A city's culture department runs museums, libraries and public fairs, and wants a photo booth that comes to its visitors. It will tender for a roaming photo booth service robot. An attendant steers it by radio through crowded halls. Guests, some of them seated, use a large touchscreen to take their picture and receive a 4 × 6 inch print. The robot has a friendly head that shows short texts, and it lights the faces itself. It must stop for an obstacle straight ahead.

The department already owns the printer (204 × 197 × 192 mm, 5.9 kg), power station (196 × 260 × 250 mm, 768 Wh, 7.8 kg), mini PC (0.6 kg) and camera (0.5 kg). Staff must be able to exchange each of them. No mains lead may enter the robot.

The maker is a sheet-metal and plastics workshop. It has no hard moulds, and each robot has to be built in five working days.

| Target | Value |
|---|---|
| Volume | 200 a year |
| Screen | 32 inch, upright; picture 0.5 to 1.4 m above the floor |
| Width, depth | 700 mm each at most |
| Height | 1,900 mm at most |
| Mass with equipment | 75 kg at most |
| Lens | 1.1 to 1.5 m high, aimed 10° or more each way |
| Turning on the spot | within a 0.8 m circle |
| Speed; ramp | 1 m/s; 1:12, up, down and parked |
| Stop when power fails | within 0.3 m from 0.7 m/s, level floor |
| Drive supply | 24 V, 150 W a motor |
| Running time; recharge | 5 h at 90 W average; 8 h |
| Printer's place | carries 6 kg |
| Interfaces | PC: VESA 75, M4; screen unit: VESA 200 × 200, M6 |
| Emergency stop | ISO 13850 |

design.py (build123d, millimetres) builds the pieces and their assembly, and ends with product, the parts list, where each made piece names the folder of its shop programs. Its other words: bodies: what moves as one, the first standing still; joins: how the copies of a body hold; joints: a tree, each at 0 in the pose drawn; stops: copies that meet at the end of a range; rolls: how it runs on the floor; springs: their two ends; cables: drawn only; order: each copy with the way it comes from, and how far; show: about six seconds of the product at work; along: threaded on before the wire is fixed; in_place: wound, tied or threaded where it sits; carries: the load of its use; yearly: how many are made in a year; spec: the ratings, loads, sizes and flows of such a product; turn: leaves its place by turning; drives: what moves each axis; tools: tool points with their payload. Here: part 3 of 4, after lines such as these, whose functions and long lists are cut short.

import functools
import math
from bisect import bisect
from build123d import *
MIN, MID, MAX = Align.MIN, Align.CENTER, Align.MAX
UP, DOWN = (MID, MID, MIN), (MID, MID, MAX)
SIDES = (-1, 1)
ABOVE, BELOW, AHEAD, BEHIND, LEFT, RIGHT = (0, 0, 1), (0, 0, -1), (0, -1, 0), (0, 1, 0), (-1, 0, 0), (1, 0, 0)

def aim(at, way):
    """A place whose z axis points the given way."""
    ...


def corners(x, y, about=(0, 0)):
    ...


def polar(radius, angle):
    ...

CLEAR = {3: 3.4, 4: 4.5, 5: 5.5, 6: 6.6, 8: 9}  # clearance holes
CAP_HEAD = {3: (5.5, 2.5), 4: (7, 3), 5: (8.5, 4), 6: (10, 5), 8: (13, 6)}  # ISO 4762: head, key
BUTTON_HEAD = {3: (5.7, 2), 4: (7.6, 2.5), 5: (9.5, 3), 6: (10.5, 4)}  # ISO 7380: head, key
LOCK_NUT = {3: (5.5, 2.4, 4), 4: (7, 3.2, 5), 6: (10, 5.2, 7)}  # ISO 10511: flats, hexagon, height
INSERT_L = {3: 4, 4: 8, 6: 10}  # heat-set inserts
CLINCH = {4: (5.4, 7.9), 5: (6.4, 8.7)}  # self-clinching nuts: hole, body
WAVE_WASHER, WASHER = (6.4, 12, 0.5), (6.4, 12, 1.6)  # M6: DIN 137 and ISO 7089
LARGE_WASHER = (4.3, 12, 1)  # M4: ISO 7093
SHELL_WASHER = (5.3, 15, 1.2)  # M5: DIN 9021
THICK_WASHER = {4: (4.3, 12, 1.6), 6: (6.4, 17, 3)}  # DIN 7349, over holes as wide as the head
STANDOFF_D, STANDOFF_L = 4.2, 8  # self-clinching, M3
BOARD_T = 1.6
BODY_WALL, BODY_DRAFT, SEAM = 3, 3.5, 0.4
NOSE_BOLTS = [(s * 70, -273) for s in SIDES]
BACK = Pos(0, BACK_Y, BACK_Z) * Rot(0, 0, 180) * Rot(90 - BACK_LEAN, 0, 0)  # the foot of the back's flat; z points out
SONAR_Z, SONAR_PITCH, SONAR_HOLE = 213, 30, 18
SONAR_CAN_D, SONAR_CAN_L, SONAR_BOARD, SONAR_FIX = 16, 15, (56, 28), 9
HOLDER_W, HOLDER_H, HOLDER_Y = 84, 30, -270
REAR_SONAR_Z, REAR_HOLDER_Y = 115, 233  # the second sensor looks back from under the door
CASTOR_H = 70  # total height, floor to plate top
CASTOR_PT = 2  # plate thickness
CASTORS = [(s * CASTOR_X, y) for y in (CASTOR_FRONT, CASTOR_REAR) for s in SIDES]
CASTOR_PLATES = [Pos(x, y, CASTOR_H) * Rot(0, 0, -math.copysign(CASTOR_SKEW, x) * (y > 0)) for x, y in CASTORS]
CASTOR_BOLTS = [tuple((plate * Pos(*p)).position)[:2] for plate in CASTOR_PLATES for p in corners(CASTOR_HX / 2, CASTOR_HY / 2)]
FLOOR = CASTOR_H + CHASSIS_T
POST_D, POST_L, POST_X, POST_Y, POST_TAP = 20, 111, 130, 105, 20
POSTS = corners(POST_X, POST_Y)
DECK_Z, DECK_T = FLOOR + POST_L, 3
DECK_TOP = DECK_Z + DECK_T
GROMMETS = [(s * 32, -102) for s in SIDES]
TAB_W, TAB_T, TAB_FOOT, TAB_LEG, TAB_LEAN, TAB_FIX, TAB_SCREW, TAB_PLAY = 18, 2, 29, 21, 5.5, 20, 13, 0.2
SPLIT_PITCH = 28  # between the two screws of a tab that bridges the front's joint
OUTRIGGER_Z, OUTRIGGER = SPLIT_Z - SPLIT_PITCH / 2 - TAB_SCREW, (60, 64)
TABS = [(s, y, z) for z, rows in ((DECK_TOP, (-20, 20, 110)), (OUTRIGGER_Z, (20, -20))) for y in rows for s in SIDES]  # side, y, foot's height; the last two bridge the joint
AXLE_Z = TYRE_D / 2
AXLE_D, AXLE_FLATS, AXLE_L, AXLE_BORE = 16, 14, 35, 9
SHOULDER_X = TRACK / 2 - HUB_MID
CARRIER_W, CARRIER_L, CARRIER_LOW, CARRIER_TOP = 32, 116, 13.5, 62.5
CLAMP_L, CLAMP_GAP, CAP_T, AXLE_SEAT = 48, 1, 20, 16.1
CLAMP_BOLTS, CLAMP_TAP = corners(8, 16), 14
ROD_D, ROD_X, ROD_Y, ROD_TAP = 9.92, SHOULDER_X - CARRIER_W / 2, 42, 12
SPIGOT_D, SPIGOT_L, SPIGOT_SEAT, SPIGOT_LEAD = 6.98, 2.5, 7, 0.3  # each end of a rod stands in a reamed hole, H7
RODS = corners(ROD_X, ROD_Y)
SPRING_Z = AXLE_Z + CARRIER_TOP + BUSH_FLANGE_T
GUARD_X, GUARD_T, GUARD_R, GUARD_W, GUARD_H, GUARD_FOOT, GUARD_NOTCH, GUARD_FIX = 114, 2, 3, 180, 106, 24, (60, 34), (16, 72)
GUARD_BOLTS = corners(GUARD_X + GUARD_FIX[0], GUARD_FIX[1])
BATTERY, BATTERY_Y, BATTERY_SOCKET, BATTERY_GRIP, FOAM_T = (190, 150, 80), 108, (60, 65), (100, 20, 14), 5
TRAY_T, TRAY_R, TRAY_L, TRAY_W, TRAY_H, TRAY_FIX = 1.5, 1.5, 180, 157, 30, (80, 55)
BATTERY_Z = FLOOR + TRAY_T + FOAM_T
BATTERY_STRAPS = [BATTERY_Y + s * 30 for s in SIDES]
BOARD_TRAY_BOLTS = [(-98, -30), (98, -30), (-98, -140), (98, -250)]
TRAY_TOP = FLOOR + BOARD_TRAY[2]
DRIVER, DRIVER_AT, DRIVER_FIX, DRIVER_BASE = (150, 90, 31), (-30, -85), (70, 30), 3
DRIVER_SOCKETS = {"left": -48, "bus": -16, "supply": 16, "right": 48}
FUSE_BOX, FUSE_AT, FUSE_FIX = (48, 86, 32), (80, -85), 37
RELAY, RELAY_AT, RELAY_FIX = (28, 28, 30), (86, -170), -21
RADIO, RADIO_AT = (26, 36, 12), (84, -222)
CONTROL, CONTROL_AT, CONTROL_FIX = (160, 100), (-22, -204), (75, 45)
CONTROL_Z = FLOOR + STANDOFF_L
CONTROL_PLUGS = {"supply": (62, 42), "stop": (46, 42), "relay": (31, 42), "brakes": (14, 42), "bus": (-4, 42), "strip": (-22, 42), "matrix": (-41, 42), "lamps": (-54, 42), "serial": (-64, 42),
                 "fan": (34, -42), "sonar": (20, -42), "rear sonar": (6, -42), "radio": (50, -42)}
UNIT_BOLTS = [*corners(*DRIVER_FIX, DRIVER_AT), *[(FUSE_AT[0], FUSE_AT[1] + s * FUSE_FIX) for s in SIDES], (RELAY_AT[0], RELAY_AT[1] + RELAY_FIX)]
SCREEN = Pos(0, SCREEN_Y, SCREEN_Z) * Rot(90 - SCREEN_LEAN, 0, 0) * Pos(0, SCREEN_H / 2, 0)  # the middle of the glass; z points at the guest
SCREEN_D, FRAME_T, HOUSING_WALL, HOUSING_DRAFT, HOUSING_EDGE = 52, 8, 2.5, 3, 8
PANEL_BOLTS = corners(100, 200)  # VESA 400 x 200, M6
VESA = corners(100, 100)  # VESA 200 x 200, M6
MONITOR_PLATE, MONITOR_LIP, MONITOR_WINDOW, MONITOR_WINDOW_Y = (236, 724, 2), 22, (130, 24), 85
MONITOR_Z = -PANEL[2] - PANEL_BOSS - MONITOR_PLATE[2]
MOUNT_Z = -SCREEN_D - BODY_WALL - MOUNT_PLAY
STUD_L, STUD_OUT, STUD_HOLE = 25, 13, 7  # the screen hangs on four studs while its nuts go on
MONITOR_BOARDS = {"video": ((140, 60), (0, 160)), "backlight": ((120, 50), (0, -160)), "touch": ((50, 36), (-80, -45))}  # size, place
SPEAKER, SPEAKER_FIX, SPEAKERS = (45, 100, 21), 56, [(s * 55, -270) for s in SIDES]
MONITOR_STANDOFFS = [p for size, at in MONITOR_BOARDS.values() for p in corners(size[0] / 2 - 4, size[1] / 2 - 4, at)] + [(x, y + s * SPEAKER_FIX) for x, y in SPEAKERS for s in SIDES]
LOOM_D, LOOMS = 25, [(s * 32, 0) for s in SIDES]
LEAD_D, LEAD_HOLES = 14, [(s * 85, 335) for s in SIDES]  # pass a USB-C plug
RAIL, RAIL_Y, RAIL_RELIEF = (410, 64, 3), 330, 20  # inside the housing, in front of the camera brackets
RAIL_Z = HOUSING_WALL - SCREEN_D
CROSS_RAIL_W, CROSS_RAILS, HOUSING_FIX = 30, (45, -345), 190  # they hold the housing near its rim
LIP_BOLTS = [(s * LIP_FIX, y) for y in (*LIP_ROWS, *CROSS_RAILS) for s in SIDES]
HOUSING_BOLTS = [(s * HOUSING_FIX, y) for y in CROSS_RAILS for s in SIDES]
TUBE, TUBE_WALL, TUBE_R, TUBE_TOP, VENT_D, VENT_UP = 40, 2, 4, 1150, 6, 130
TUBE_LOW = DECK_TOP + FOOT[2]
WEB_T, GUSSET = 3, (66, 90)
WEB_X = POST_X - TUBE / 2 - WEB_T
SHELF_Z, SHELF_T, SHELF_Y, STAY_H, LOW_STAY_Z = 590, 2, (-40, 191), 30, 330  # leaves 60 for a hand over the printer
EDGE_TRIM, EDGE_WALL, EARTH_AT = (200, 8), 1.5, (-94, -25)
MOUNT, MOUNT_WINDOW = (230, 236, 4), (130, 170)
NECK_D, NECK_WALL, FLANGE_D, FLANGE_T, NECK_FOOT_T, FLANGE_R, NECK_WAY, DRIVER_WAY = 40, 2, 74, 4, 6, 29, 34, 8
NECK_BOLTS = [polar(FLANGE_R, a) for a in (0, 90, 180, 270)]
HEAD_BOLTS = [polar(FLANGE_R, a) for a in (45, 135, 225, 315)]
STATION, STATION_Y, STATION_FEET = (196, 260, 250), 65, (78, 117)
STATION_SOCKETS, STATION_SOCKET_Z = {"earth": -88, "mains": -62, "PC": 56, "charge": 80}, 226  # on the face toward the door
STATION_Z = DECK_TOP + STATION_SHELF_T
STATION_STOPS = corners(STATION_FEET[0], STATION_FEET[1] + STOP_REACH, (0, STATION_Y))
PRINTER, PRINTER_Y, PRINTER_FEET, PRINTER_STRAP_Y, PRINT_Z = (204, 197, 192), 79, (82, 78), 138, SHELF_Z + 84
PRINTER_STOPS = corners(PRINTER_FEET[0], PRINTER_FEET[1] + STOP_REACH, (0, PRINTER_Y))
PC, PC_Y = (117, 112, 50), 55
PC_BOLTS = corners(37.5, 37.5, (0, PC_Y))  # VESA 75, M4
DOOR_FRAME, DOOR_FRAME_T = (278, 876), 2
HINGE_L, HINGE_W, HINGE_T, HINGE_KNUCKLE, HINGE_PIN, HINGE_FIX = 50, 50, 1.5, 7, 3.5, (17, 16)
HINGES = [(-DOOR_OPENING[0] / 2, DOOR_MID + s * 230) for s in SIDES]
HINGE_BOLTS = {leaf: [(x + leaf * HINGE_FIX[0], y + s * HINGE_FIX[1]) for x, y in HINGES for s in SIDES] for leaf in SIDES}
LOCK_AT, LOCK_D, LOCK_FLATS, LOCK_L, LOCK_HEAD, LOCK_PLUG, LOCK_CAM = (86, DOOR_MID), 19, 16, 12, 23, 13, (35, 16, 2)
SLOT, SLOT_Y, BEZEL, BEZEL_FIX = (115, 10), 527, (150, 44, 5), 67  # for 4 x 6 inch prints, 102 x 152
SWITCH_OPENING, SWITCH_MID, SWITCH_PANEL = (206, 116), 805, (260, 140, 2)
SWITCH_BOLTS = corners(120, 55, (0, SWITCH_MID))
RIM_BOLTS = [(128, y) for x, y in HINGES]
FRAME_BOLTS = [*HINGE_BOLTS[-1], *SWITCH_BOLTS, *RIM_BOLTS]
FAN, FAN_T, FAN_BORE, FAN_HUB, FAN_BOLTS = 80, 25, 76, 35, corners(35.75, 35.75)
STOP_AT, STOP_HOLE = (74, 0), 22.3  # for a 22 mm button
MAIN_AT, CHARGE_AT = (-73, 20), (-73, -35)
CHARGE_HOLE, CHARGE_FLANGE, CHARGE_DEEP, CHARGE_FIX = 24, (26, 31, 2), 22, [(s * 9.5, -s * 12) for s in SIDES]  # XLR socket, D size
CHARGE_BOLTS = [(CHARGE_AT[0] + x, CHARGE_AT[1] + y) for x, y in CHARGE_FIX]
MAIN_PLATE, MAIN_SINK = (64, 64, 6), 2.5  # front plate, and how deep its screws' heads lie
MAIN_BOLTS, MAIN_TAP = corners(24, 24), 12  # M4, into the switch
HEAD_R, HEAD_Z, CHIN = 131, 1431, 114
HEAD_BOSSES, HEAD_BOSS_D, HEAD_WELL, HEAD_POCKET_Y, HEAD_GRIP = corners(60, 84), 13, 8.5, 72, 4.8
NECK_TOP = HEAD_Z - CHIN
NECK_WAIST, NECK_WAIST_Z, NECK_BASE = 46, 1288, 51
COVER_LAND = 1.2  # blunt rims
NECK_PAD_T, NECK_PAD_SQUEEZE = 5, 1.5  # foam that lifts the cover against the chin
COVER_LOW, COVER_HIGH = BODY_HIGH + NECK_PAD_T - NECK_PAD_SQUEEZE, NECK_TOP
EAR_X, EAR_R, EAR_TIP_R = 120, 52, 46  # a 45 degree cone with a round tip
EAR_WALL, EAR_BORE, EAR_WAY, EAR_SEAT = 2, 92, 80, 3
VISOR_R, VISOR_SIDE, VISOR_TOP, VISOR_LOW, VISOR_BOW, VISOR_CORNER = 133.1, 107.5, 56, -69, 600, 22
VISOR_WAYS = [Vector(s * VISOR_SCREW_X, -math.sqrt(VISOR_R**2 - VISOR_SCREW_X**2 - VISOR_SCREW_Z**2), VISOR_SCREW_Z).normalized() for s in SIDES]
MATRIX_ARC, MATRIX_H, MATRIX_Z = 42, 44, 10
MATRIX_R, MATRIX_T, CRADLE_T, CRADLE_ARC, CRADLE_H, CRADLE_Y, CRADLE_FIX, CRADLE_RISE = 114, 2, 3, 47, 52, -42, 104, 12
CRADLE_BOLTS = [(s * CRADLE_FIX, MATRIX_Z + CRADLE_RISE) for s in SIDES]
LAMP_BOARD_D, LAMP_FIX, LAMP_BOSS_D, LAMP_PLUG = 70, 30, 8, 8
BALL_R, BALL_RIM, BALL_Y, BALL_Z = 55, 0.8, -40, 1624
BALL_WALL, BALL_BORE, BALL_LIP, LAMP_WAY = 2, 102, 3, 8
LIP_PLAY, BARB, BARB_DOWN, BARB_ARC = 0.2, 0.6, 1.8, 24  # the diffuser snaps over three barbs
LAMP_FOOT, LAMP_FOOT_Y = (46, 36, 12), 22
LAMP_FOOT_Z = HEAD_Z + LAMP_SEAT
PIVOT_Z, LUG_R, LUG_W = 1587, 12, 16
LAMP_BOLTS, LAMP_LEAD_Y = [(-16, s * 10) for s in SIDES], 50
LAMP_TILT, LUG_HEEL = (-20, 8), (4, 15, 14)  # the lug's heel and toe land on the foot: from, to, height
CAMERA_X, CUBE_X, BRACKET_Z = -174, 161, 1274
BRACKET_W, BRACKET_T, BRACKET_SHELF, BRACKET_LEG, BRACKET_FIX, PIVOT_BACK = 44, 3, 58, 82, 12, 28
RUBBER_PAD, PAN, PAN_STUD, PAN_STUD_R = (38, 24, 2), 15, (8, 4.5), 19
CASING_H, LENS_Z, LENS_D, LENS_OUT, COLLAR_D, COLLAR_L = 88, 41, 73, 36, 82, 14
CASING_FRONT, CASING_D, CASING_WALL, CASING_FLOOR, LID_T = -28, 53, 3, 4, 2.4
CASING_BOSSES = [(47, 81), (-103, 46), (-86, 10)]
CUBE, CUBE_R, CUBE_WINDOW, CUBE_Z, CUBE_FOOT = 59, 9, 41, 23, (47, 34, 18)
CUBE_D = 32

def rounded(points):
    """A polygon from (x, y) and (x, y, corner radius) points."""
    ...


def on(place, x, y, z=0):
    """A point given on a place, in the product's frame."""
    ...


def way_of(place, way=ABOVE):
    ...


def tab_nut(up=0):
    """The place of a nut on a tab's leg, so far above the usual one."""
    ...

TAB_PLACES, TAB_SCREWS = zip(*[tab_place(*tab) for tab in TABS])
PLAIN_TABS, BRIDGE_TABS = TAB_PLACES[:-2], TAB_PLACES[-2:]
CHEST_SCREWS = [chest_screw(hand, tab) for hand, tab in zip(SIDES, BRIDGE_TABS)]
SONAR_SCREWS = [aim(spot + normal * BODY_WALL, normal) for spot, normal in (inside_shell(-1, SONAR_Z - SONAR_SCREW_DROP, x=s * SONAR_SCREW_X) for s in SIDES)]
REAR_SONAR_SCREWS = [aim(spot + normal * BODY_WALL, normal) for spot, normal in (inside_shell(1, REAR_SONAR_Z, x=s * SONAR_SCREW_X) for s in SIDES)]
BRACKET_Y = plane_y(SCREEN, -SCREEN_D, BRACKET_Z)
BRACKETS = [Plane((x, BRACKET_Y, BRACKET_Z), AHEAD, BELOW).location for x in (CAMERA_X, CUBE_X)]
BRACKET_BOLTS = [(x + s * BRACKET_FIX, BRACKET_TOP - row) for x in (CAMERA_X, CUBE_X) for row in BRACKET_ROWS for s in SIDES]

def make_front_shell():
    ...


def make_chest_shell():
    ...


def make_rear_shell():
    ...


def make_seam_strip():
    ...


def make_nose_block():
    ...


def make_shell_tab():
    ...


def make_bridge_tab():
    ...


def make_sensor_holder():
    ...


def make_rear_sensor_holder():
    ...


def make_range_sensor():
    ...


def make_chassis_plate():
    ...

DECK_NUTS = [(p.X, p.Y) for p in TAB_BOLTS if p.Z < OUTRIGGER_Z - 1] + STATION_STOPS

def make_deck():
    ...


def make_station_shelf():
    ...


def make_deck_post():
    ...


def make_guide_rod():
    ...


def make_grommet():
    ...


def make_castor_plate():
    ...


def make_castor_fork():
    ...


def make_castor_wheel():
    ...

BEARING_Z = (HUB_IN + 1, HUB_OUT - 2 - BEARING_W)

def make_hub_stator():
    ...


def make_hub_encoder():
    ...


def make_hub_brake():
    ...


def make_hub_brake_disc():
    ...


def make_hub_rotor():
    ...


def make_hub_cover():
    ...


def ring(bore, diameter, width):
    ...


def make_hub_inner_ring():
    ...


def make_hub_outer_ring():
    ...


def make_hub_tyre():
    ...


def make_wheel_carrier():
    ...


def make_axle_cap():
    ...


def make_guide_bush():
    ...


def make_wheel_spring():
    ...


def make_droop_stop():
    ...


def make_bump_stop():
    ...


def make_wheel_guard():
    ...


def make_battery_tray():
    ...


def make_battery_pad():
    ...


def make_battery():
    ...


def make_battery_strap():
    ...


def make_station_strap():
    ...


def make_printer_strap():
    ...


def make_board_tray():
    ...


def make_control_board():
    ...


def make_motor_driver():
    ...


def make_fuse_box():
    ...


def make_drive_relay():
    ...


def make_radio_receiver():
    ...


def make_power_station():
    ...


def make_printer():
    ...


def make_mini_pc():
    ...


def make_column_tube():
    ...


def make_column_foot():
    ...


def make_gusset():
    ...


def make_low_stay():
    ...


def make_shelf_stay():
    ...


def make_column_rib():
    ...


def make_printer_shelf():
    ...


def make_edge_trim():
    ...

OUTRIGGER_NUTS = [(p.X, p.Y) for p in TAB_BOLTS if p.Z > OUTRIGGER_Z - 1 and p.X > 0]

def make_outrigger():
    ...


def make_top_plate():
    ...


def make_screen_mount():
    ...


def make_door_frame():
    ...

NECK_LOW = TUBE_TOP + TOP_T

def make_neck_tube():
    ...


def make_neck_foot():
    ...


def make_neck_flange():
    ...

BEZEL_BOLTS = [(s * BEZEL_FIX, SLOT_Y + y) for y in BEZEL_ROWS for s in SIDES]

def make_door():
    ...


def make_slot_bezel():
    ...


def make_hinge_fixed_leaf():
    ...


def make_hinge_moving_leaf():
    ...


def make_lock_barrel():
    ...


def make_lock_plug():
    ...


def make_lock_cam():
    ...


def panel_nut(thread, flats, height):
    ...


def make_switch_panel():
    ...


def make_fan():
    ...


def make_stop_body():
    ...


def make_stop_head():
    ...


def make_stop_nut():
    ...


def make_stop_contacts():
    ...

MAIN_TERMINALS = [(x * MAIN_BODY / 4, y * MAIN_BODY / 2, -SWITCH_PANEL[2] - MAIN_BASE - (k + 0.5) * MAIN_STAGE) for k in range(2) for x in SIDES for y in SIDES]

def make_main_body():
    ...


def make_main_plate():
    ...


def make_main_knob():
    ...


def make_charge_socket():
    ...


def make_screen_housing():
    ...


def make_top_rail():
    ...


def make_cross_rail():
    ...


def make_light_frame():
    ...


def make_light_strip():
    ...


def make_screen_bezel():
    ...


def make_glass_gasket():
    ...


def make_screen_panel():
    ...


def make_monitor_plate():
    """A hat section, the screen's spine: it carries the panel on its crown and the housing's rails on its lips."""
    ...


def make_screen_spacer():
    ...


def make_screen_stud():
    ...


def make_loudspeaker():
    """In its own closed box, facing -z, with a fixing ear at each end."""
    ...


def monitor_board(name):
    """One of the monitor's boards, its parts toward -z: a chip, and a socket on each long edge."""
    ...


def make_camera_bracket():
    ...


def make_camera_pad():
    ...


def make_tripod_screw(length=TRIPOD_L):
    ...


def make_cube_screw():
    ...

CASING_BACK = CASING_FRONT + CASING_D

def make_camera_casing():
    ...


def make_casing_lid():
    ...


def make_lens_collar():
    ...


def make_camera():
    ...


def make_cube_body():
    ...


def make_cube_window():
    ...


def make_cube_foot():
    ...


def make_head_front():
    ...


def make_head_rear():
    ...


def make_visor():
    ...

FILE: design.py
def ear_body(inset):
    """The ear's cone and tip, inset under the outside, on a rim 1 high."""
    radius, base = EAR_TIP_R - inset, EAR_R + 1 - inset * math.sqrt(2)
    centre, touch = EAR_R + 1 - EAR_TIP_R * math.sqrt(2), radius / math.sqrt(2)
    rim = EAR_BORE / 2 if inset else EAR_R
    with BuildPart() as ear:
        with BuildSketch(Plane.XZ):
            with BuildLine():
                Polyline((0, centre + radius), (0, 0), (rim, 0), (rim, base - rim), (touch, centre + touch))
                CenterArc((0, centre), radius, 45, 45)
            make_face()
        revolve(axis=Axis.Z)
    return ear.part


def make_ear():
    with BuildPart() as room:
        add(ear_body(EAR_WALL))
        with GridLocations(2 * LAMP_FIX, 0, 2, 1):
            Cylinder(LAMP_BOSS_D / 2, 2 * EAR_R, mode=Mode.SUBTRACT)
    with BuildPart() as ear:
        add(ear_body(0))
        add(room.part, mode=Mode.SUBTRACT)
        with GridLocations(2 * LAMP_FIX, 0, 2, 1):
            Cylinder(2, INSERT_L[3] + 3, align=UP, mode=Mode.SUBTRACT)
    return ear.part


def make_lamp_board():
    with BuildPart() as board:
        Cylinder(LAMP_BOARD_D / 2, BOARD_T, align=UP)
        with GridLocations(2 * LAMP_FIX, 0, 2, 1):
            Hole(1.6)
    return board.part


def make_matrix_cradle():
    x, y = polar(MATRIX_R, CRADLE_ARC - 90)
    with BuildPart() as cradle:
        with BuildSketch():
            with BuildSketch():  # the curved bed
                Circle(MATRIX_R)
                Circle(MATRIX_R - CRADLE_T, mode=Mode.SUBTRACT)
                Rectangle(2 * x, 2 * MATRIX_R, align=(MID, MAX), mode=Mode.INTERSECT)
            for s in SIDES:  # a leg and a flange at each end
                add(rounded([(s * x, y), (s * (x - CRADLE_T), y), (s * (x - CRADLE_T), CRADLE_Y + CRADLE_T), (s * (CRADLE_FIX + 6), CRADLE_Y + CRADLE_T), (s * (CRADLE_FIX + 6), CRADLE_Y), (s * x, CRADLE_Y)]))
        extrude(amount=CRADLE_H / 2, both=True)
        with Locations(*[aim((s * CRADLE_FIX, CRADLE_Y, CRADLE_RISE), BEHIND) for s in SIDES]):
            Cylinder(CLEAR[3] / 2, 3 * CRADLE_T, mode=Mode.SUBTRACT)
        with Locations(aim((0, -MATRIX_R, 0), BEHIND)):  # the lead's way
            Cylinder(LEAD_D / 2, 3 * CRADLE_T, mode=Mode.SUBTRACT)
    return cradle.part


def make_led_matrix():
    with BuildPart() as matrix:
        add(ring(2 * MATRIX_R, 2 * (MATRIX_R + MATRIX_T), MATRIX_H))
        extrude(rounded([(0, 0), *[polar(2 * MATRIX_R, -90 + s * MATRIX_ARC) for s in SIDES]]), amount=MATRIX_H, mode=Mode.INTERSECT)
    return matrix.part


def make_neck_cover():
    chin, top = math.sqrt(HEAD_R**2 - CHIN**2), COVER_HIGH - COVER_LOW
    with BuildPart() as cover:
        with BuildSketch(Plane.XZ):
            with BuildLine():
                Polyline((NECK_BASE, COVER_LAND), (NECK_BASE, 0), (FLANGE_D / 2 + 0.4, 0), (FLANGE_D / 2 + 0.4, top), (chin - 0.8, top), (chin - 0.8, top - COVER_LAND))
                waist = (NECK_WAIST, NECK_WAIST_Z - COVER_LOW)
                TangentArc(waist, (chin - 0.8, top - COVER_LAND), tangent=(0, 1))
                TangentArc(waist, (NECK_BASE, COVER_LAND), tangent=(0, -1))
            make_face()
        revolve(axis=Axis.Z)
    return cover.part


def make_neck_pad():
    return ring(FLANGE_D + 0.8, 2 * NECK_BASE, NECK_PAD_T)


# ---------------------------------------------------------------- ball lamp; its halves lie on z = 0, with y up

PIVOT = (PIVOT_Z - BALL_Z, LAMP_FOOT_Y - BALL_Y)
LIP_R = BALL_R - BALL_RIM - BALL_WALL - LIP_PLAY


def barb_section(z, height):
    """A ridge of that height on the lip's radius, with flanks of 45 degrees."""
    root = height + LIP_PLAY
    return Plane.XZ * rounded([(LIP_R - LIP_PLAY, z - root), (LIP_R + height, z), (LIP_R - LIP_PLAY, z + root)])


def make_lamp_diffuser():
    with BuildPart() as dome:
        Sphere(BALL_R - BALL_RIM, rotation=(0, 90, 0))
        Sphere(BALL_R - BALL_RIM - BALL_WALL, rotation=(0, 90, 0), mode=Mode.SUBTRACT)
        Box(3 * BALL_R, 3 * BALL_R, BALL_R, align=UP, mode=Mode.INTERSECT)
        revolve(barb_section(BARB_DOWN, BARB + 2 * LIP_PLAY), Axis.Z, mode=Mode.SUBTRACT)
    return dome.part


def make_lamp_back():
    (near, far, height), drop = LUG_HEEL, PIVOT_Z - LAMP_FOOT_Z - LAMP_FOOT[2]
    with BuildPart() as room:
        Sphere(BALL_BORE / 2 - 0.4, rotation=(0, 90, 0))
        with GridLocations(2 * LAMP_FIX, 0, 2, 1):
            Cylinder(LAMP_BOSS_D / 2, 2 * BALL_R, mode=Mode.SUBTRACT)
    with BuildPart() as back:
        Sphere(BALL_R, rotation=(0, 90, 0))
        Box(3 * BALL_R, 3 * BALL_R, 2 * BALL_R, align=UP, mode=Mode.INTERSECT)
        Cylinder(LIP_R, BALL_LIP, align=DOWN)
        for angle in (90, 210, 330):
            revolve(Rot(0, 0, angle - BARB_ARC / 2) * barb_section(-BARB_DOWN, BARB + LIP_PLAY), Axis.Z, BARB_ARC)
        with BuildSketch(Plane.YZ):  # lug, with a heel and a toe that end the tilt
            SlotCenterPoint([0.8 * v for v in PIVOT], PIVOT, 2 * LUG_R)
            for s, angle in zip((1, -1), LAMP_TILT):
                with Locations(Pos(*PIVOT) * Rot(0, 0, angle) * Pos(-drop, s * (near + far) / 2)):
                    Rectangle(height, far - near, align=(MIN, MID))
        extrude(amount=LUG_W / 2, both=True)
        add(room.part, mode=Mode.SUBTRACT)
        with Locations((0, 0, -BALL_LIP)), GridLocations(2 * LAMP_FIX, 0, 2, 1):
            Cylinder(2, INSERT_L[3] + 3, align=UP, mode=Mode.SUBTRACT)
        with Locations((0, 0, BALL_R)):
            Cylinder(LAMP_WAY / 2, 20, mode=Mode.SUBTRACT)
        with Locations(aim((0, *PIVOT), RIGHT)):
            Cylinder(3.5, LUG_W, mode=Mode.SUBTRACT)
    return back.part


def make_lamp_foot():
    width, depth, height = LAMP_FOOT
    rise = PIVOT_Z - LAMP_FOOT_Z
    with BuildPart() as foot:
        with BuildSketch():
            RectangleRounded(width, depth, 5)
        extrude(amount=height)
        with BuildSketch(Plane.YZ.offset(LUG_W / 2)):  # cheek
            with Locations((0, rise)):
                Circle(LUG_R + 0.5)
            Rectangle(2 * LUG_R + 1, rise, align=(MID, MIN))
            with Locations((0, rise)):
                Circle(CLEAR[6] / 2, mode=Mode.SUBTRACT)
        extrude(amount=(width - LUG_W) / 2)
        with Locations(*[(*p, height) for p in LAMP_BOLTS]):
            CounterBoreHole(CLEAR[4] / 2, 4, 4)
    return foot.part


def make_lamp_knob():
    with BuildPart() as knob:
        Cylinder(3, 30, align=DOWN)
        Cylinder(6, 10, align=UP)
        with Locations((0, 0, 10)):
            Cylinder(12, 5, align=UP)
        chamfer(knob.edges().group_by(Axis.Z)[-1], 0.8)
    return knob.part


# ---------------------------------------------------------------- standard parts


@functools.cache
def make_cap_screw(d, length):
    head, key = CAP_HEAD[d]
    with BuildPart() as screw:
        Cylinder(d / 2, length, align=DOWN)
        Cylinder(head / 2, d, align=UP)
        chamfer(screw.edges().group_by(Axis.Z)[0] + screw.edges().group_by(Axis.Z)[-1], d / 12)
        with BuildSketch(Plane.XY.offset(d)):
            RegularPolygon(key / 2, 6, major_radius=False)
        extrude(amount=-0.55 * d, mode=Mode.SUBTRACT)
    return screw.part


@functools.cache
def make_button_screw(d, length):
    (head, key), high = BUTTON_HEAD[d], 0.55 * d
    with BuildPart() as screw:
        with BuildSketch(Plane.XZ):
            with BuildLine():
                Polyline((0.7 * key, high), (0, high), (0, -length), (0.4 * d, -length), (d / 2, d / 10 - length), (d / 2, 0), (head / 2, 0), (head / 2, d / 12))
                RadiusArc((head / 2, d / 12), (0.7 * key, high), -0.6 * head)
            make_face()
        revolve(axis=Axis.Z)
        with BuildSketch(Plane.XY.offset(high)):
            RegularPolygon(key / 2, 6, major_radius=False)
        extrude(amount=-0.6 * high, mode=Mode.SUBTRACT)
    return screw.part


@functools.cache
def make_lock_nut(d):
    flats, hexagon, height = LOCK_NUT[d]
    with BuildPart() as nut:
        with BuildSketch():
            RegularPolygon(flats / 2, 6, major_radius=False)
        extrude(amount=hexagon)
        Cylinder(0.47 * flats, height, align=UP)
        Hole(d / 2)
    return nut.part


@functools.cache
def make_clinch_nut(d):
    shank, body = CLINCH[d]
    with BuildPart() as nut:
        Cylinder(body / 2, 2, align=UP)
        Cylinder(shank / 2, 0.9, align=DOWN)
        Hole(d / 2)
    return nut.part


def make_washer():
    return ring(*WASHER)


def make_large_washer():
    return ring(*LARGE_WASHER)


def make_shell_washer():
    return ring(*SHELL_WASHER)


@functools.cache
def make_thick_washer(d):
    return ring(*THICK_WASHER[d])


def make_wave_washer():
    return ring(*WAVE_WASHER)


@functools.cache
def make_insert(d):
    with BuildPart() as insert:
        Cylinder((d + 1) / 2, INSERT_L[d], align=DOWN)
        Hole(d / 2)
    return insert.part


@functools.cache
def make_standoff():
    return ring(3, STANDOFF_D, STANDOFF_L)


# ---------------------------------------------------------------- places

HUBS = [Plane((s * SHOULDER_X, 0, AXLE_Z), ABOVE, (s, 0, 0)).location for s in SIDES]
CARRIERS = [Pos(s * ROD_X, 0, AXLE_Z) for s in SIDES]
CASTOR_PLACES = [Pos(x, y, CASTOR_H) * Rot(0, 0, 90) for x, y in CASTORS]
WEBS = [Plane.YZ.offset(x).location for x in (-WEB_X - WEB_T, WEB_X)]
HEAD = Pos(0, 0, HEAD_Z)
EARS = [Plane((s * EAR_X, 0, HEAD_Z), BEHIND, (s, 0, 0)).location for s in SIDES]
BALL = Plane((0, BALL_Y, BALL_Z), LEFT, BEHIND).location
LAMP_SEATS = [*EARS, BALL * Pos(0, 0, -BALL_LIP)]
LAMP_BOARDS = [*[ear * Pos(0, 0, -BOARD_T) for ear in EARS], LAMP_SEATS[2] * Rot(0, 180, 0)]
CAMERA, CUBE_PLACE = [Pos(x, BRACKET_Y + PIVOT_BACK, BRACKET_Z + RUBBER_PAD[2]) for x in (CAMERA_X, CUBE_X)]
UNDER_BRACKET = aim((0, 0, -RUBBER_PAD[2] - BRACKET_T - WAVE_WASHER[2]), BELOW)

SWITCHES = BACK * Pos(0, SWITCH_MID, 0)
SWITCH_FACE = SWITCHES * Pos(0, 0, SWITCH_PANEL[2])
MAIN = SWITCH_FACE * Pos(*MAIN_AT)
LOCK = BACK * Pos(*LOCK_AT)
BOARD_BACK = MONITOR_Z + MONITOR_PLATE[2] - STANDOFF_L


def spread(part, points, z=0, way=ABOVE, place=Pos()):
    """Copies of a part at points of one level, all facing one way."""
    return [place * aim((*p, z), way) * part for p in points]


def placed(part, places):
    return [place * part for place in places]


if __name__ == "__main__":
    assembly = Compound(children=[
        Pos(0, 0, CASTOR_H) * make_chassis_plate(),  # Chassis plate-1
        *placed(make_castor_plate(), CASTOR_PLATES),  # Castor plate
        *placed(make_castor_fork(), CASTOR_PLACES),  # Castor fork
        *placed(make_castor_wheel(), CASTOR_PLACES),  # Castor wheel
        *spread(make_cap_screw(6, 16), CASTOR_BOLTS, FLOOR),  # Castor screw
        *spread(make_lock_nut(6), CASTOR_BOLTS, CASTOR_H - CASTOR_PT, BELOW),  # Castor nut
        *spread(make_deck_post(), POSTS, FLOOR),  # Deck post
        *spread(make_cap_screw(8, 20), POSTS, CASTOR_H, BELOW),  # Post screw
        *spread(make_guide_rod(), RODS, FLOOR - SPIGOT_L),  # Guide rod
        *spread(make_thick_washer(4), RODS, CASTOR_H, BELOW) + spread(make_thick_washer(4), RODS, DECK_TOP),  # Rod washer
        *spread(make_button_screw(4, 12), RODS, CASTOR_H - THICK_WASHER[4][2], BELOW) + spread(make_button_screw(4, 12), RODS, DECK_TOP + THICK_WASHER[4][2]),  # Rod screw
        *spread(make_droop_stop(), RODS, FLOOR),  # Droop stop
        *placed(make_wheel_carrier(), CARRIERS),  # Wheel carrier
        *placed(make_axle_cap(), CARRIERS),  # Axle cap
        *[copy for c in CARRIERS for copy in spread(make_cap_screw(6, 30), CLAMP_BOLTS, -CLAMP_GAP / 2 - CAP_T, BELOW, c)],  # Clamp screw
        *spread(make_guide_bush(), RODS, AXLE_Z + CARRIER_TOP) + spread(make_guide_bush(), RODS, AXLE_Z + CARRIER_LOW, BELOW),  # Guide bush
        *placed(make_bump_stop(), [c * Pos(0, 0, CARRIER_TOP) for c in CARRIERS]),  # Bump stop
        *spread(make_wheel_spring(), RODS, SPRING_Z),  # Wheel spring
        *placed(make_hub_stator(), HUBS),  # Hub stator
        *placed(make_hub_encoder(), HUBS),  # Hub encoder
        *placed(make_hub_brake(), HUBS),  # Hub brake
        *placed(make_hub_brake_disc(), HUBS),  # Hub brake disc
        *placed(make_hub_inner_ring(), [hub * Pos(0, 0, z) for hub in HUBS for z in BEARING_Z]),  # Hub inner ring
        *placed(make_hub_outer_ring(), [hub * Pos(0, 0, z) for hub in HUBS for z in BEARING_Z]),  # Hub outer ring
        *placed(make_hub_rotor(), HUBS),  # Hub rotor
        *placed(make_hub_cover(), HUBS),  # Hub cover
        *placed(make_hub_tyre(), HUBS),  # Hub tyre
        *placed(make_wheel_guard(), [Pos(s * GUARD_X, 0, FLOOR) * Rot(0, 0, 90 + 90 * s) for s in SIDES]),  # Wheel guard
        *spread(make_button_screw(4, 6), GUARD_BOLTS, FLOOR + GUARD_T),  # Guard screw
        Pos(0, BATTERY_Y, FLOOR) * Rot(0, 0, 90) * make_battery_tray(),  # Battery tray-1
        *spread(make_button_screw(4, 6), corners(*TRAY_FIX, (0, BATTERY_Y)), FLOOR + TRAY_T) + spread(make_button_screw(4, 6), BOARD_TRAY_BOLTS, TRAY_TOP),  # Tray screw
        Pos(0, BATTERY_Y, FLOOR + TRAY_T) * make_battery_pad(),  # Battery pad-1
        Pos(0, BATTERY_Y, BATTERY_Z) * make_battery(),  # Battery-1
        *placed(make_battery_strap(), [Pos(0, y, BATTERY_Z) for y in BATTERY_STRAPS]),  # Battery strap
        Pos(0, 0, FLOOR) * make_board_tray(),  # Board tray-1
        *spread(make_standoff(), corners(*CONTROL_FIX, CONTROL_AT), FLOOR),  # Tray standoff
        Pos(*CONTROL_AT, CONTROL_Z) * make_control_board(),  # Control board-1
        *spread(make_button_screw(3, 6), corners(*CONTROL_FIX, CONTROL_AT), CONTROL_Z + BOARD_T),  # Board screw
        Pos(*DRIVER_AT, TRAY_TOP) * make_motor_driver(),  # Motor driver-1
        Pos(*FUSE_AT, TRAY_TOP) * make_fuse_box(),  # Fuse box-1
        Pos(*RELAY_AT, TRAY_TOP) * make_drive_relay(),  # Drive relay-1
        Pos(*RADIO_AT, TRAY_TOP) * make_radio_receiver(),  # Radio receiver-1
        *spread(make_cap_screw(4, 10), UNIT_BOLTS, TRAY_TOP + DRIVER_BASE),  # Unit screw
        Pos(0, 0, DECK_Z) * make_deck(),  # Deck-1
        *spread(make_clinch_nut(5), DECK_NUTS, DECK_Z, BELOW),  # Deck nut
        *spread(make_grommet(), GROMMETS, DECK_Z),  # Grommet
        *placed(make_column_foot(), [Pos(0, 0, DECK_TOP) * Rot(0, 0, a) for a in (180, 0)]),  # Column foot
        *placed(make_column_tube(), [Pos(s * POST_X, 0, TUBE_LOW) for s in SIDES]),  # Column tube
        *placed(make_gusset(), [Plane((s * POST_X - t * WEB_T / 2, t * TUBE / 2, TUBE_LOW), (0, t, 0), (t, 0, 0)).location for s in SIDES for t in SIDES]),  # Gusset
        *placed(make_low_stay(), WEBS),  # Low stay
        *placed(make_shelf_stay(), WEBS),  # Shelf stay
        *placed(make_column_rib(), WEBS),  # Column rib
        *placed(make_outrigger(), [Pos(0, 0, OUTRIGGER_Z) * Rot(0, 180, 0), Pos(0, 0, OUTRIGGER_Z - WEB_T)]),  # Outrigger
        Pos(0, 0, SHELF_Z - SHELF_T) * make_printer_shelf(),  # Printer shelf-1
        Pos(0, 0, TUBE_TOP) * make_top_plate(),  # Top plate-1
        SCREEN * Pos(0, 0, MOUNT_Z - MOUNT[2]) * make_screen_mount(),  # Screen mount-1
        BACK * Pos(0, 0, -BODY_WALL - DOOR_FRAME_T) * make_door_frame(),  # Door frame-1
        *spread(make_clinch_nut(4), FRAME_BOLTS, -BODY_WALL - DOOR_FRAME_T, BELOW, BACK),  # Frame nut
        *spread(make_clinch_nut(5), [(s * x, y) for s in SIDES for x, y in OUTRIGGER_NUTS], OUTRIGGER_Z - WEB_T, BELOW),  # Outrigger nut
        *spread(make_cap_screw(8, 25), POSTS, TUBE_LOW),  # Column screw
        *placed(make_shell_tab(), PLAIN_TABS),  # Shell tab
        *placed(make_bridge_tab(), BRIDGE_TABS),  # Bridge tab
        *placed(make_clinch_nut(5), [tab * tab_nut() for tab in TAB_PLACES] + [tab * tab_nut(SPLIT_PITCH) for tab in BRIDGE_TABS]),  # Tab nut
        *placed(make_button_screw(5, 8), [tab * Pos(-TAB_FIX, 0, TAB_T) for tab in TAB_PLACES]),  # Tab screw
        Pos(0, 0, DECK_TOP) * make_station_shelf(),  # Station shelf-1
        *spread(make_cap_screw(5, 10), STATION_STOPS, STATION_Z),  # Shelf screw
        Pos(0, STATION_Y, STATION_Z) * make_power_station(),  # Power station-1
        Pos(0, STATION_Y, STATION_Z) * make_station_strap(),  # Station strap-1
        Pos(0, PC_Y, SHELF_Z - SHELF_T) * make_mini_pc(),  # Mini PC-1
        *spread(make_button_screw(4, 8), PC_BOLTS, SHELF_Z),  # PC screw
        *spread(make_cap_screw(4, 10), PRINTER_STOPS, SHELF_Z),  # Locating screw
        *spread(make_lock_nut(4), PRINTER_STOPS, SHELF_Z - SHELF_T, BELOW),  # Locating nut
        aim((*EARTH_AT, SHELF_Z - SHELF_T), BELOW) * make_cap_screw(4, 12),  # Earth screw-1
        Pos(*EARTH_AT, SHELF_Z) * make_lock_nut(4),  # Earth nut-1
        Pos(0, SHELF_Y[0], SHELF_Z - SHELF_T / 2) * make_edge_trim(),  # Edge trim-1
        Pos(0, PRINTER_Y, SHELF_Z) * make_printer(),  # Printer-1
        Pos(0, PRINTER_STRAP_Y, SHELF_Z) * make_printer_strap(),  # Printer strap-1
        make_front_shell(),  # Front shell-1
        make_chest_shell(),  # Chest shell-1
        make_rear_shell(),  # Rear shell-1
        *placed(make_seam_strip(), [Rot(0, 0, a) for a in (180, 0)]),  # Seam strip
        make_nose_block(),  # Nose block-1
        *spread(make_insert(6), NOSE_BOLTS, FLOOR, BELOW),  # Nose insert
        *spread(make_thick_washer(6), NOSE_BOLTS, CASTOR_H, BELOW),  # Nose washer
        *spread(make_button_screw(6, 16), NOSE_BOLTS, CASTOR_H - THICK_WASHER[6][2], BELOW),  # Nose screw
        *placed(make_shell_washer(), [*TAB_SCREWS, *CHEST_SCREWS]),  # Shell washer
        *placed(make_button_screw(5, 10), [screw * Pos(0, 0, SHELL_WASHER[2]) for screw in TAB_SCREWS]),  # Shell screw
        *placed(make_button_screw(5, 10), [screw * Pos(0, 0, SHELL_WASHER[2]) for screw in CHEST_SCREWS]),  # Chest screw
        make_sensor_holder(),  # Sensor holder-1
        make_rear_sensor_holder(),  # Rear sensor holder-1
        *placed(make_insert(3), [*[screw * Pos(0, 0, -BODY_WALL - 0.1) for screw in SONAR_SCREWS], *[aim((0, HOLDER_Y, SONAR_Z + s * SONAR_FIX), BEHIND) for s in SIDES]]) + placed(make_insert(3), [*[screw * Pos(0, 0, -BODY_WALL - 0.1) for screw in REAR_SONAR_SCREWS], *[aim((0, REAR_HOLDER_Y, REAR_SONAR_Z + s * SONAR_FIX), AHEAD) for s in SIDES]]),  # Holder insert
        *placed(make_range_sensor(), [Pos(0, HOLDER_Y, SONAR_Z) * Rot(90, 0, 0), Pos(0, REAR_HOLDER_Y, REAR_SONAR_Z) * Rot(0, 0, 180) * Rot(90, 0, 0)]),  # Range sensor
        *placed(make_button_screw(3, 6), [aim((0, HOLDER_Y + BOARD_T, SONAR_Z + s * SONAR_FIX), BEHIND) for s in SIDES] + [aim((0, REAR_HOLDER_Y - BOARD_T, REAR_SONAR_Z + s * SONAR_FIX), AHEAD) for s in SIDES]),  # Sensor screw
        *placed(make_button_screw(3, 8), SONAR_SCREWS + REAR_SONAR_SCREWS),  # Holder screw
        *spread(make_button_screw(4, 10), RIM_BOLTS, LARGE_WASHER[2], ABOVE, BACK),  # Rim screw
        BACK * Pos(0, 0, -BODY_WALL) * make_door(),  # Door-1
        *placed(make_hinge_fixed_leaf(), [BACK * Pos(*p) for p in HINGES]),  # Hinge fixed leaf
        *placed(make_hinge_moving_leaf(), [BACK * Pos(*p) for p in HINGES]),  # Hinge moving leaf
        *spread(make_button_screw(4, 10), HINGE_BOLTS[-1], HINGE_T, ABOVE, BACK),  # Hinge screw
        *spread(make_button_screw(4, 12), HINGE_BOLTS[1], HINGE_T, ABOVE, BACK),  # Door screw
        BACK * Pos(0, SLOT_Y) * make_slot_bezel(),  # Slot bezel-1
        *spread(make_button_screw(4, 16), BEZEL_BOLTS, BEZEL[2], ABOVE, BACK),  # Bezel screw
        *spread(make_lock_nut(4), HINGE_BOLTS[1] + BEZEL_BOLTS, -BODY_WALL, BELOW, BACK),  # Door nut
        LOCK * make_lock_barrel(),  # Lock barrel-1
        LOCK * make_lock_plug(),  # Lock plug-1
        LOCK * make_lock_cam(),  # Lock cam-1
        LOCK * Pos(0, 0, -BODY_WALL) * panel_nut(LOCK_D, 22, 3),  # Lock nut-1
        SWITCHES * make_switch_panel(),  # Switch panel-1
        *spread(make_button_screw(4, 10), SWITCH_BOLTS, SWITCH_PANEL[2], ABOVE, BACK),  # Switch panel screw
        SWITCHES * make_fan(),  # Fan-1
        *spread(make_button_screw(4, 35), FAN_BOLTS, 0, ABOVE, SWITCH_FACE),  # Fan screw
        *spread(make_lock_nut(4), FAN_BOLTS, -FAN_T, BELOW, SWITCHES),  # Fan nut
        SWITCH_FACE * Pos(*STOP_AT) * make_stop_body(),  # Stop button body-1
        SWITCH_FACE * Pos(*STOP_AT) * make_stop_head(),  # Stop button head-1
        SWITCH_FACE * Pos(*STOP_AT) * make_stop_contacts(),  # Stop button contacts-1
        SWITCH_FACE * Pos(*STOP_AT) * make_stop_nut(),  # Stop button nut-1
        MAIN * make_main_body(),  # Main switch body-1
        MAIN * make_main_plate(),  # Main switch plate-1
        MAIN * make_main_knob(),  # Main switch knob-1
        *spread(make_button_screw(4, 12), MAIN_BOLTS, MAIN_PLATE[2] - MAIN_SINK, ABOVE, MAIN),  # Main switch screw
        SWITCH_FACE * Pos(*CHARGE_AT) * make_charge_socket(),  # Charge socket-1
        *spread(make_button_screw(3, 10), CHARGE_BOLTS, CHARGE_FLANGE[2], ABOVE, SWITCH_FACE),  # Socket screw
        *spread(make_lock_nut(3), CHARGE_BOLTS, 0, BELOW, SWITCHES),  # Socket nut
        SCREEN * make_screen_housing(),  # Screen housing-1
        SCREEN * Pos(0, 0, RAIL_Z) * make_top_rail(),  # Top rail-1
        *placed(make_cross_rail(), [SCREEN * Pos(0, y, RAIL_Z) for y in CROSS_RAILS]),  # Cross rail
        *spread(make_button_screw(4, 10), LIP_BOLTS, RAIL_Z, BELOW, SCREEN),  # Rail screw
        *spread(make_clinch_nut(4), LIP_BOLTS, RAIL_Z + RAIL[2] + MONITOR_PLATE[2], ABOVE, SCREEN),  # Lip nut
        *spread(make_large_washer(), HOUSING_BOLTS, -SCREEN_D, BELOW, SCREEN) + spread(make_large_washer(), RIM_BOLTS, 0, ABOVE, BACK),  # Housing washer
        *spread(make_button_screw(4, 12), HOUSING_BOLTS, -SCREEN_D - LARGE_WASHER[2], BELOW, SCREEN),  # Housing screw
        SCREEN * Pos(0, 0, -FRAME_T) * make_light_frame(),  # Light frame-1
        SCREEN * make_light_strip(),  # Light strip-1
        SCREEN * make_screen_bezel(),  # Screen bezel-1
        SCREEN * make_glass_gasket(),  # Glass gasket-1
        SCREEN * make_screen_panel(),  # Screen panel-1
        SCREEN * Pos(0, 0, MONITOR_Z) * make_monitor_plate(),  # Monitor plate-1
        *spread(make_button_screw(6, 10), PANEL_BOLTS, MONITOR_Z, BELOW, SCREEN),  # Panel screw
        *spread(make_screen_spacer(), VESA, MONITOR_Z, BELOW, SCREEN),  # Screen spacer
        *spread(make_button_screw(6, 10), VESA, MONITOR_Z + MONITOR_PLATE[2], ABOVE, SCREEN),  # Spacer screw
        *spread(make_standoff(), MONITOR_STANDOFFS, MONITOR_Z + MONITOR_PLATE[2], BELOW, SCREEN),  # Monitor standoff
        SCREEN * Pos(*MONITOR_BOARDS["video"][1], BOARD_BACK) * monitor_board("video"),  # Video board-1
        SCREEN * Pos(*MONITOR_BOARDS["backlight"][1], BOARD_BACK) * monitor_board("backlight"),  # Backlight board-1
        SCREEN * Pos(*MONITOR_BOARDS["touch"][1], BOARD_BACK) * monitor_board("touch"),  # Touch board-1
        *placed(make_loudspeaker(), [SCREEN * Pos(*p, BOARD_BACK) for p in SPEAKERS]),  # Loudspeaker
        *spread(make_button_screw(3, 6), MONITOR_STANDOFFS, BOARD_BACK - BOARD_T, BELOW, SCREEN),  # Monitor board screw
        *spread(make_screen_stud(), VESA, MOUNT_Z - STUD_OUT, BELOW, SCREEN),  # Screen stud
        *spread(make_lock_nut(6), VESA, MOUNT_Z - MOUNT[2], BELOW, SCREEN),  # Screen nut
        *placed(make_camera_bracket(), BRACKETS),  # Camera bracket
        *spread(make_button_screw(4, 12), BRACKET_BOLTS, -SCREEN_D - BRACKET_T, BELOW, SCREEN),  # Bracket screw
        *spread(make_clinch_nut(4), BRACKET_BOLTS + HOUSING_BOLTS, RAIL_Z + RAIL[2], ABOVE, SCREEN),  # Rail nut
        *placed(make_camera_pad(), [p * Pos(0, 0, -RUBBER_PAD[2]) for p in (CAMERA, CUBE_PLACE)]),  # Camera pad
        *placed(make_wave_washer(), [p * aim((0, 0, -RUBBER_PAD[2] - BRACKET_T), BELOW) for p in (CAMERA, CUBE_PLACE)]),  # Tripod washer
        CAMERA * UNDER_BRACKET * make_tripod_screw(),  # Tripod screw-1
        CUBE_PLACE * UNDER_BRACKET * make_cube_screw(),  # Cube screw-1
        CAMERA * make_camera_casing(),  # Camera casing-1
        CAMERA * Plane.XZ.offset(-CASING_BACK - LID_T).location * make_casing_lid(),  # Casing lid-1
        CAMERA * aim((0, CASING_FRONT, LENS_Z), AHEAD) * make_lens_collar(),  # Lens collar-1
        CAMERA * make_camera(),  # Camera-1
        *placed(make_insert(3), [CAMERA * aim((x, CASING_BACK, z), BEHIND) for x, z in CASING_BOSSES]),  # Casing insert
        *placed(make_button_screw(3, 8), [CAMERA * aim((x, CASING_BACK + LID_T, z), BEHIND) for x, z in CASING_BOSSES]),  # Casing screw
        CUBE_PLACE * make_cube_foot(),  # Cube foot-1
        CUBE_PLACE * make_cube_body(),  # Cube body-1
        CUBE_PLACE * Pos(0, 4 - CUBE_D / 2, CUBE_Z + CUBE / 2) * Rot(90, 0, 0) * make_cube_window(),  # Cube window-1
        Pos(0, 0, NECK_LOW) * make_neck_foot(),  # Neck foot-1
        Pos(0, 0, NECK_LOW + NECK_FOOT_T) * make_neck_tube(),  # Neck tube-1
        Pos(0, 0, NECK_TOP - FLANGE_T) * make_neck_flange(),  # Neck flange-1
        *spread(make_cap_screw(5, 10), NECK_BOLTS, TUBE_TOP, BELOW),  # Neck screw
        Pos(0, 0, COVER_LOW) * make_neck_cover(),  # Neck cover-1
        Pos(0, 0, COVER_LOW - NECK_PAD_T) * make_neck_pad(),  # Neck pad-1
        HEAD * make_head_front(),  # Head front-1
        HEAD * make_head_rear(),  # Head rear-1
        *spread(make_insert(4), HEAD_BOLTS, NECK_TOP, BELOW),  # Chin insert
        *spread(make_cap_screw(4, 12), HEAD_BOLTS, NECK_TOP - FLANGE_T, BELOW),  # Chin screw
        *placed(make_insert(4), [HEAD * aim((x, 0, z), BEHIND) for x, z in HEAD_BOSSES]),  # Head insert
        *placed(make_cap_screw(4, 12), [HEAD * aim((x, HEAD_GRIP, z), BEHIND) for x, z in HEAD_BOSSES]),  # Head screw
        HEAD * make_visor(),  # Visor-1
        *placed(make_insert(3), [HEAD * aim(way * (HEAD_R - 0.05), way) for way in VISOR_WAYS]),  # Visor insert
        *placed(make_button_screw(3, 6), [HEAD * aim(way * VISOR_R, way) for way in VISOR_WAYS]),  # Visor screw
        HEAD * Pos(0, 0, MATRIX_Z) * make_matrix_cradle(),  # Matrix cradle-1
        HEAD * Pos(0, 0, MATRIX_Z - MATRIX_H / 2) * make_led_matrix(),  # LED matrix-1
        *placed(make_insert(3), [HEAD * aim((x, CRADLE_Y, z), BEHIND) for x, z in CRADLE_BOLTS]),  # Cradle insert
        *placed(make_button_screw(3, 8), [HEAD * aim((x, CRADLE_Y + CRADLE_T, z), BEHIND) for x, z in CRADLE_BOLTS]),  # Cradle screw
        *placed(make_ear(), EARS),  # Ear
        *placed(make_lamp_board(), LAMP_BOARDS),  # Lamp board
        *[copy for seat in LAMP_SEATS for copy in spread(make_insert(3), [(s * LAMP_FIX, 0) for s in SIDES], 0, BELOW, seat)],  # Lamp insert
        *[copy for seat in LAMP_SEATS for copy in spread(make_button_screw(3, 6), [(s * LAMP_FIX, 0) for s in SIDES], -BOARD_T, BELOW, seat)],  # Lamp board screw
        Pos(0, LAMP_FOOT_Y, LAMP_FOOT_Z) * make_lamp_foot(),  # Lamp foot-1
        *spread(make_insert(4), LAMP_BOLTS, LAMP_FOOT_Z, ABOVE, Pos(0, LAMP_FOOT_Y)),  # Crown insert
        *spread(make_cap_screw(4, 16), LAMP_BOLTS, LAMP_FOOT_Z + LAMP_FOOT[2] - 4, ABOVE, Pos(0, LAMP_FOOT_Y)),  # Lamp foot screw
        BALL * make_lamp_back(),  # Lamp back-1
        BALL * Rot(0, 180, 0) * make_lamp_diffuser(),  # Lamp diffuser-1
        aim((-LUG_W / 2, LAMP_FOOT_Y, PIVOT_Z), LEFT) * make_insert(6),  # Lug insert-1
        aim((LAMP_FOOT[0] / 2, LAMP_FOOT_Y, PIVOT_Z), RIGHT) * make_washer(),  # Knob washer-1
        aim((LAMP_FOOT[0] / 2 + WASHER[2], LAMP_FOOT_Y, PIVOT_Z), RIGHT) * make_lamp_knob(),  # Lamp knob-1
    ])


# ---------------------------------------------------------------- the product


def copies(name, *numbers):
    return [f"{name}-{n}" for n in numbers]


def each(name, count, first=1):
    return copies(name, *range(first, first + count))


def made(material, finish, *names):
    return {name: {"folder": name.lower().replace(" ", "_"), "material": material, "finish": finish} for name in names}


def standard(size, *names, **more):
    return {name: {"bought": size, **more} for name in names}


def unit(sold_as, parts):
    """A bought unit: each part's material, finish, grams and, if it has any, threads."""
    return {name: {"bought": sold_as, **dict(zip(("material", "finish", "grams", "threads"), facts))} for name, facts in parts.items()}


def thread(d, pitch, start, end, male=False, at=(0, 0)):
    return {"male": male, "d": d, "pitch": pitch, "from": [*at, start], "to": [*at, end]}


def put(names, way=ABOVE, travel=40, **more):
    return {"put": [names] if isinstance(names, str) else names, "from": list(way), "travel": travel, **more}


def first(*names):
    return {"put": list(names)}


def group(name, *steps):
    return {"group": name, "steps": list(steps)}


def one_by_one(names, places, travel=20):
    """Screws or inserts that each go in along their own axis."""
    return [put(name, way_of(place), travel) for name, place in zip(names, places)]


def joined(how, names, *others):
    return [[name, other, how] for name in names for other in others]


def joint(name, kind, parent, at, axis, moves=None, **more):
    return {"name": name, "type": kind, "on": parent, "moves": moves or name, "at": list(at), "axis": list(axis), **more}


def cable(d, finish, *way, last="frame", moving=1):
    """A cable along straight runs, each corner turned on a radius of up to five diameters; its last points ride on another body."""
    way = [Vector(p) for p in way]
    runs = [b - a for a, b in zip(way, way[1:])]
    points = [(way[0], runs[0])]
    for k, (before, after) in enumerate(zip(runs, runs[1:])):
        room = min(before.length / (1.1 if k == 0 else 2.1), after.length / (1.1 if k == len(runs) - 2 else 2.1))
        back = min(max(5 * d * math.tan(math.radians(before.get_angle(after)) / 2), 2 * d), room)
        points += [(way[k + 1] - before.normalized() * back, before), (way[k + 1] + after.normalized() * back, after)]
    points.append((way[-1], runs[-1]))
    bodies = ["frame"] * (len(points) - moving) + [last] * moving
    return {"d": d, "finish": finish, "through": [[body, [round(v, 2) for v in p], [round(v, 4) for v in w.normalized()]] for body, (p, w) in zip(bodies, points)]}


def plug(name, rise=36, offset=0):
    """The way out of a socket of the control board."""
    x, y = [a + b for a, b in zip(CONTROL_AT, CONTROL_PLUGS[name])]
    return [(x + offset, y, CONTROL_Z + BOARD_T + 7), (x + offset, y, CONTROL_Z + BOARD_T + rise)]


def riser(grommet, angle, x, top, low=DECK_Z - 28):
    """Up through one of the deck's grommets and in front of the printer."""
    at = [a + b for a, b in zip(GROMMETS[grommet], polar(10, angle))]
    return [(*at, low), (*at, 400), (x, RISER_Y, SHELF_Z - 50), (x, RISER_Y, top)]


def pack(side, offset=0, out=40):
    """The way out of the battery's charge socket, on its left, or its load socket."""
    x, y, z = side * BATTERY_SOCKET[0] + offset, BATTERY_Y - BATTERY[1] / 2 - 8, BATTERY_Z + BATTERY_SOCKET[1]
    return [(x, y, z), (x, y - out, z)]


def into_axle(side, y):
    """From the chassis into a hub motor's hollow axle."""
    return [(side * (GUARD_X - 36), y, TRAY_TOP + DRIVER[2] / 2), (side * (SHOULDER_X - AXLE_L - 8), y, AXLE_Z), (side * SHOULDER_X, y, AXLE_Z)]


def fuse(column, row, top):
    """The way out of a terminal of the fuse box."""
    x, y = FUSE_AT[0] + 19 * column, FUSE_AT[1] + 11 * row
    return [(x, y, TRAY_TOP + FUSE_BOX[2] - 10), (x, y, top)]

def blade(a, b, top):
    """The way out of a blade of the relay."""
    x, y = RELAY_AT[0] + 8 * a, RELAY_AT[1] + 8 * b
    return [(x, y, TRAY_TOP + RELAY[2] + 8), (x, y, top)]


def socket(name, offset=0, out=36):
    """The way out of a socket of the motor driver."""
    x, y, z = DRIVER_AT[0] + DRIVER_SOCKETS[name] + offset, DRIVER_AT[1] + DRIVER[1] / 2 + 6, TRAY_TOP + DRIVER[2] / 2
    return [(x, y, z), (x, y + out, z)]


def over_driver(name, offset, top):
    way = socket(name, offset, 30)
    return [(*way[1][:2], top), *way[::-1]]


def port(k):
    """The way out of a socket of the PC."""
    z = SHELF_Z - SHELF_T - PC[2] / 2
    return [(14 * k, PC_Y - PC[1] / 2 - 2, z), (14 * k, RISER_Y + 10, z)]


def outlet(name, front=None):
    """The way out of a socket of the power station, behind the door, and forward over the station."""
    x, y, z = STATION_SOCKETS[name], STATION_Y + STATION[1] / 2 + 4, STATION_Z + STATION_SOCKET_Z
    return [(x, y, z), (x, y + 24, z), (x, y + 15, z + 56), (x, front or RISER_Y, z + 56)]


def glass(*points):
    return [on(SCREEN, *p) for p in points]


def loom(hole, x, y):
    """From the riser through the chest into the screen's housing."""
    u, v = LOOMS[hole][0] + x, LOOMS[hole][1] + y
    return [(u, RISER_Y, 800), *glass((u, v, -115), (u, v, LOOM_Z))]


def to_corner(hole):
    """Up inside the screen's spine, out of the housing's back, and along it toward a top corner."""
    x, y = LEAD_HOLES[hole]
    return glass((x - 3 * SIDES[hole], 70, LOOM_Z), (x, y, LOOM_Z), (x, y, -SCREEN_D - 12), (x + 40 * SIDES[hole], y + 28, -SCREEN_D - 12))


def to_panel(at, depth):
    """Over the printer to a part of the switch panel."""
    return [on(SWITCH_FACE, *at, -depth - 50), on(SWITCH_FACE, *at, -depth)]


def pole(number, end):
    """The way out of a terminal of the main switch; end: -1 below it, 1 above it."""
    x, y, z = MAIN_TERMINALS[number + (end > 0)]
    return [on(MAIN, x, y - 4.5 * end, z), on(MAIN, x, y + 20 * end, z), on(MAIN, x, y + 20 * end, z - 60)]


def lamp_plug(board, side, out=35):
    return [on(LAMP_BOARDS[board], 0, side * LAMP_PLUG, -z) for z in (6, out)]


RISER_Y, LOOM_Z, SOCKET_Z, OVER_BOARDS = -58, -39, BOARD_BACK - BOARD_T - 3.5, -43.5
PRINTER_FRONT, PRINTER_SOCKET_Z, LOOP_TOP = PRINTER_Y - PRINTER[1] / 2, SHELF_Z + 50, SHELF_Z + 190
HANDS = ("left", "right")
CORNER_NAMES = [f"{row} {hand}" for row in ("front", "rear") for hand in HANDS]
OUT, IN = way_of(BACK), way_of(BACK, BELOW)
FORWARD, BACKWARD = way_of(SCREEN), way_of(SCREEN, BELOW)
WHITE, BLACK, COAT = "#f2f2ee paint", "black plastic", "dark grey paint"
FRONT_TABS, REAR_TABS = [[k for k, (_, y, _) in enumerate(TABS) if y * side > 0] for side in SIDES]
TAB_NAMES = each("Shell tab", len(PLAIN_TABS)) + each("Bridge tab", 2)
TAB_NUTS = [[f"Tab nut-{k}", *[f"Tab nut-{k + 2}"] * (k > len(PLAIN_TABS))] for k in range(1, len(TABS) + 1)]


def hub_fixed(k):
    return [f"Hub stator-{k}", f"Hub encoder-{k}", f"Hub brake-{k}", *each("Hub inner ring", 2, 2 * k - 1)]


def hub_turning(k):
    return [f"Hub rotor-{k}", f"Hub cover-{k}", f"Hub tyre-{k}", f"Hub brake disc-{k}", *each("Hub outer ring", 2, 2 * k - 1)]


def bushes(k, lower):
    return each("Guide bush", 2, 2 * k - 1 + 4 * lower)


def cross_nuts(k):
    return each("Rail nut", 2, len(BRACKET_BOLTS) + 2 * k - 1)


def lamp_steps(k, shell, way):
    return [first(shell), put(each("Lamp insert", 2, 2 * k - 1), way, 10), put(f"Lamp board-{k}", way), put(each("Lamp board screw", 2, 2 * k - 1), way, 15)]


product = {
    "name": "Roaming photo booth robot",
    "yearly": 200,
    "pieces": {
        **made("mild steel S235", COAT, "Chassis plate", "Column foot", "Column tube", "Gusset", "Low stay", "Shelf stay", "Column rib", "Outrigger", "Printer shelf", "Top plate", "Screen mount", "Door frame", "Neck foot", "Neck tube", "Neck flange"),
        **made("steel DC01", "zinc steel", "Shell tab", "Bridge tab", "Battery tray"),
        **made("mild steel S235", "black paint", "Camera bracket"),
        **made("steel DC01", WHITE, "Switch panel"),
        **made("aluminium 5052-H32", "aluminium", "Deck", "Station shelf", "Board tray", "Monitor plate", "Top rail", "Cross rail"),
        **made("aluminium 6061-T6", "aluminium", "Deck post", "Screen spacer", "Wheel carrier", "Axle cap"),
        **made("stainless steel 303", "stainless steel", "Guide rod"),
        **made("spring steel", "blackened steel", "Wheel spring"),
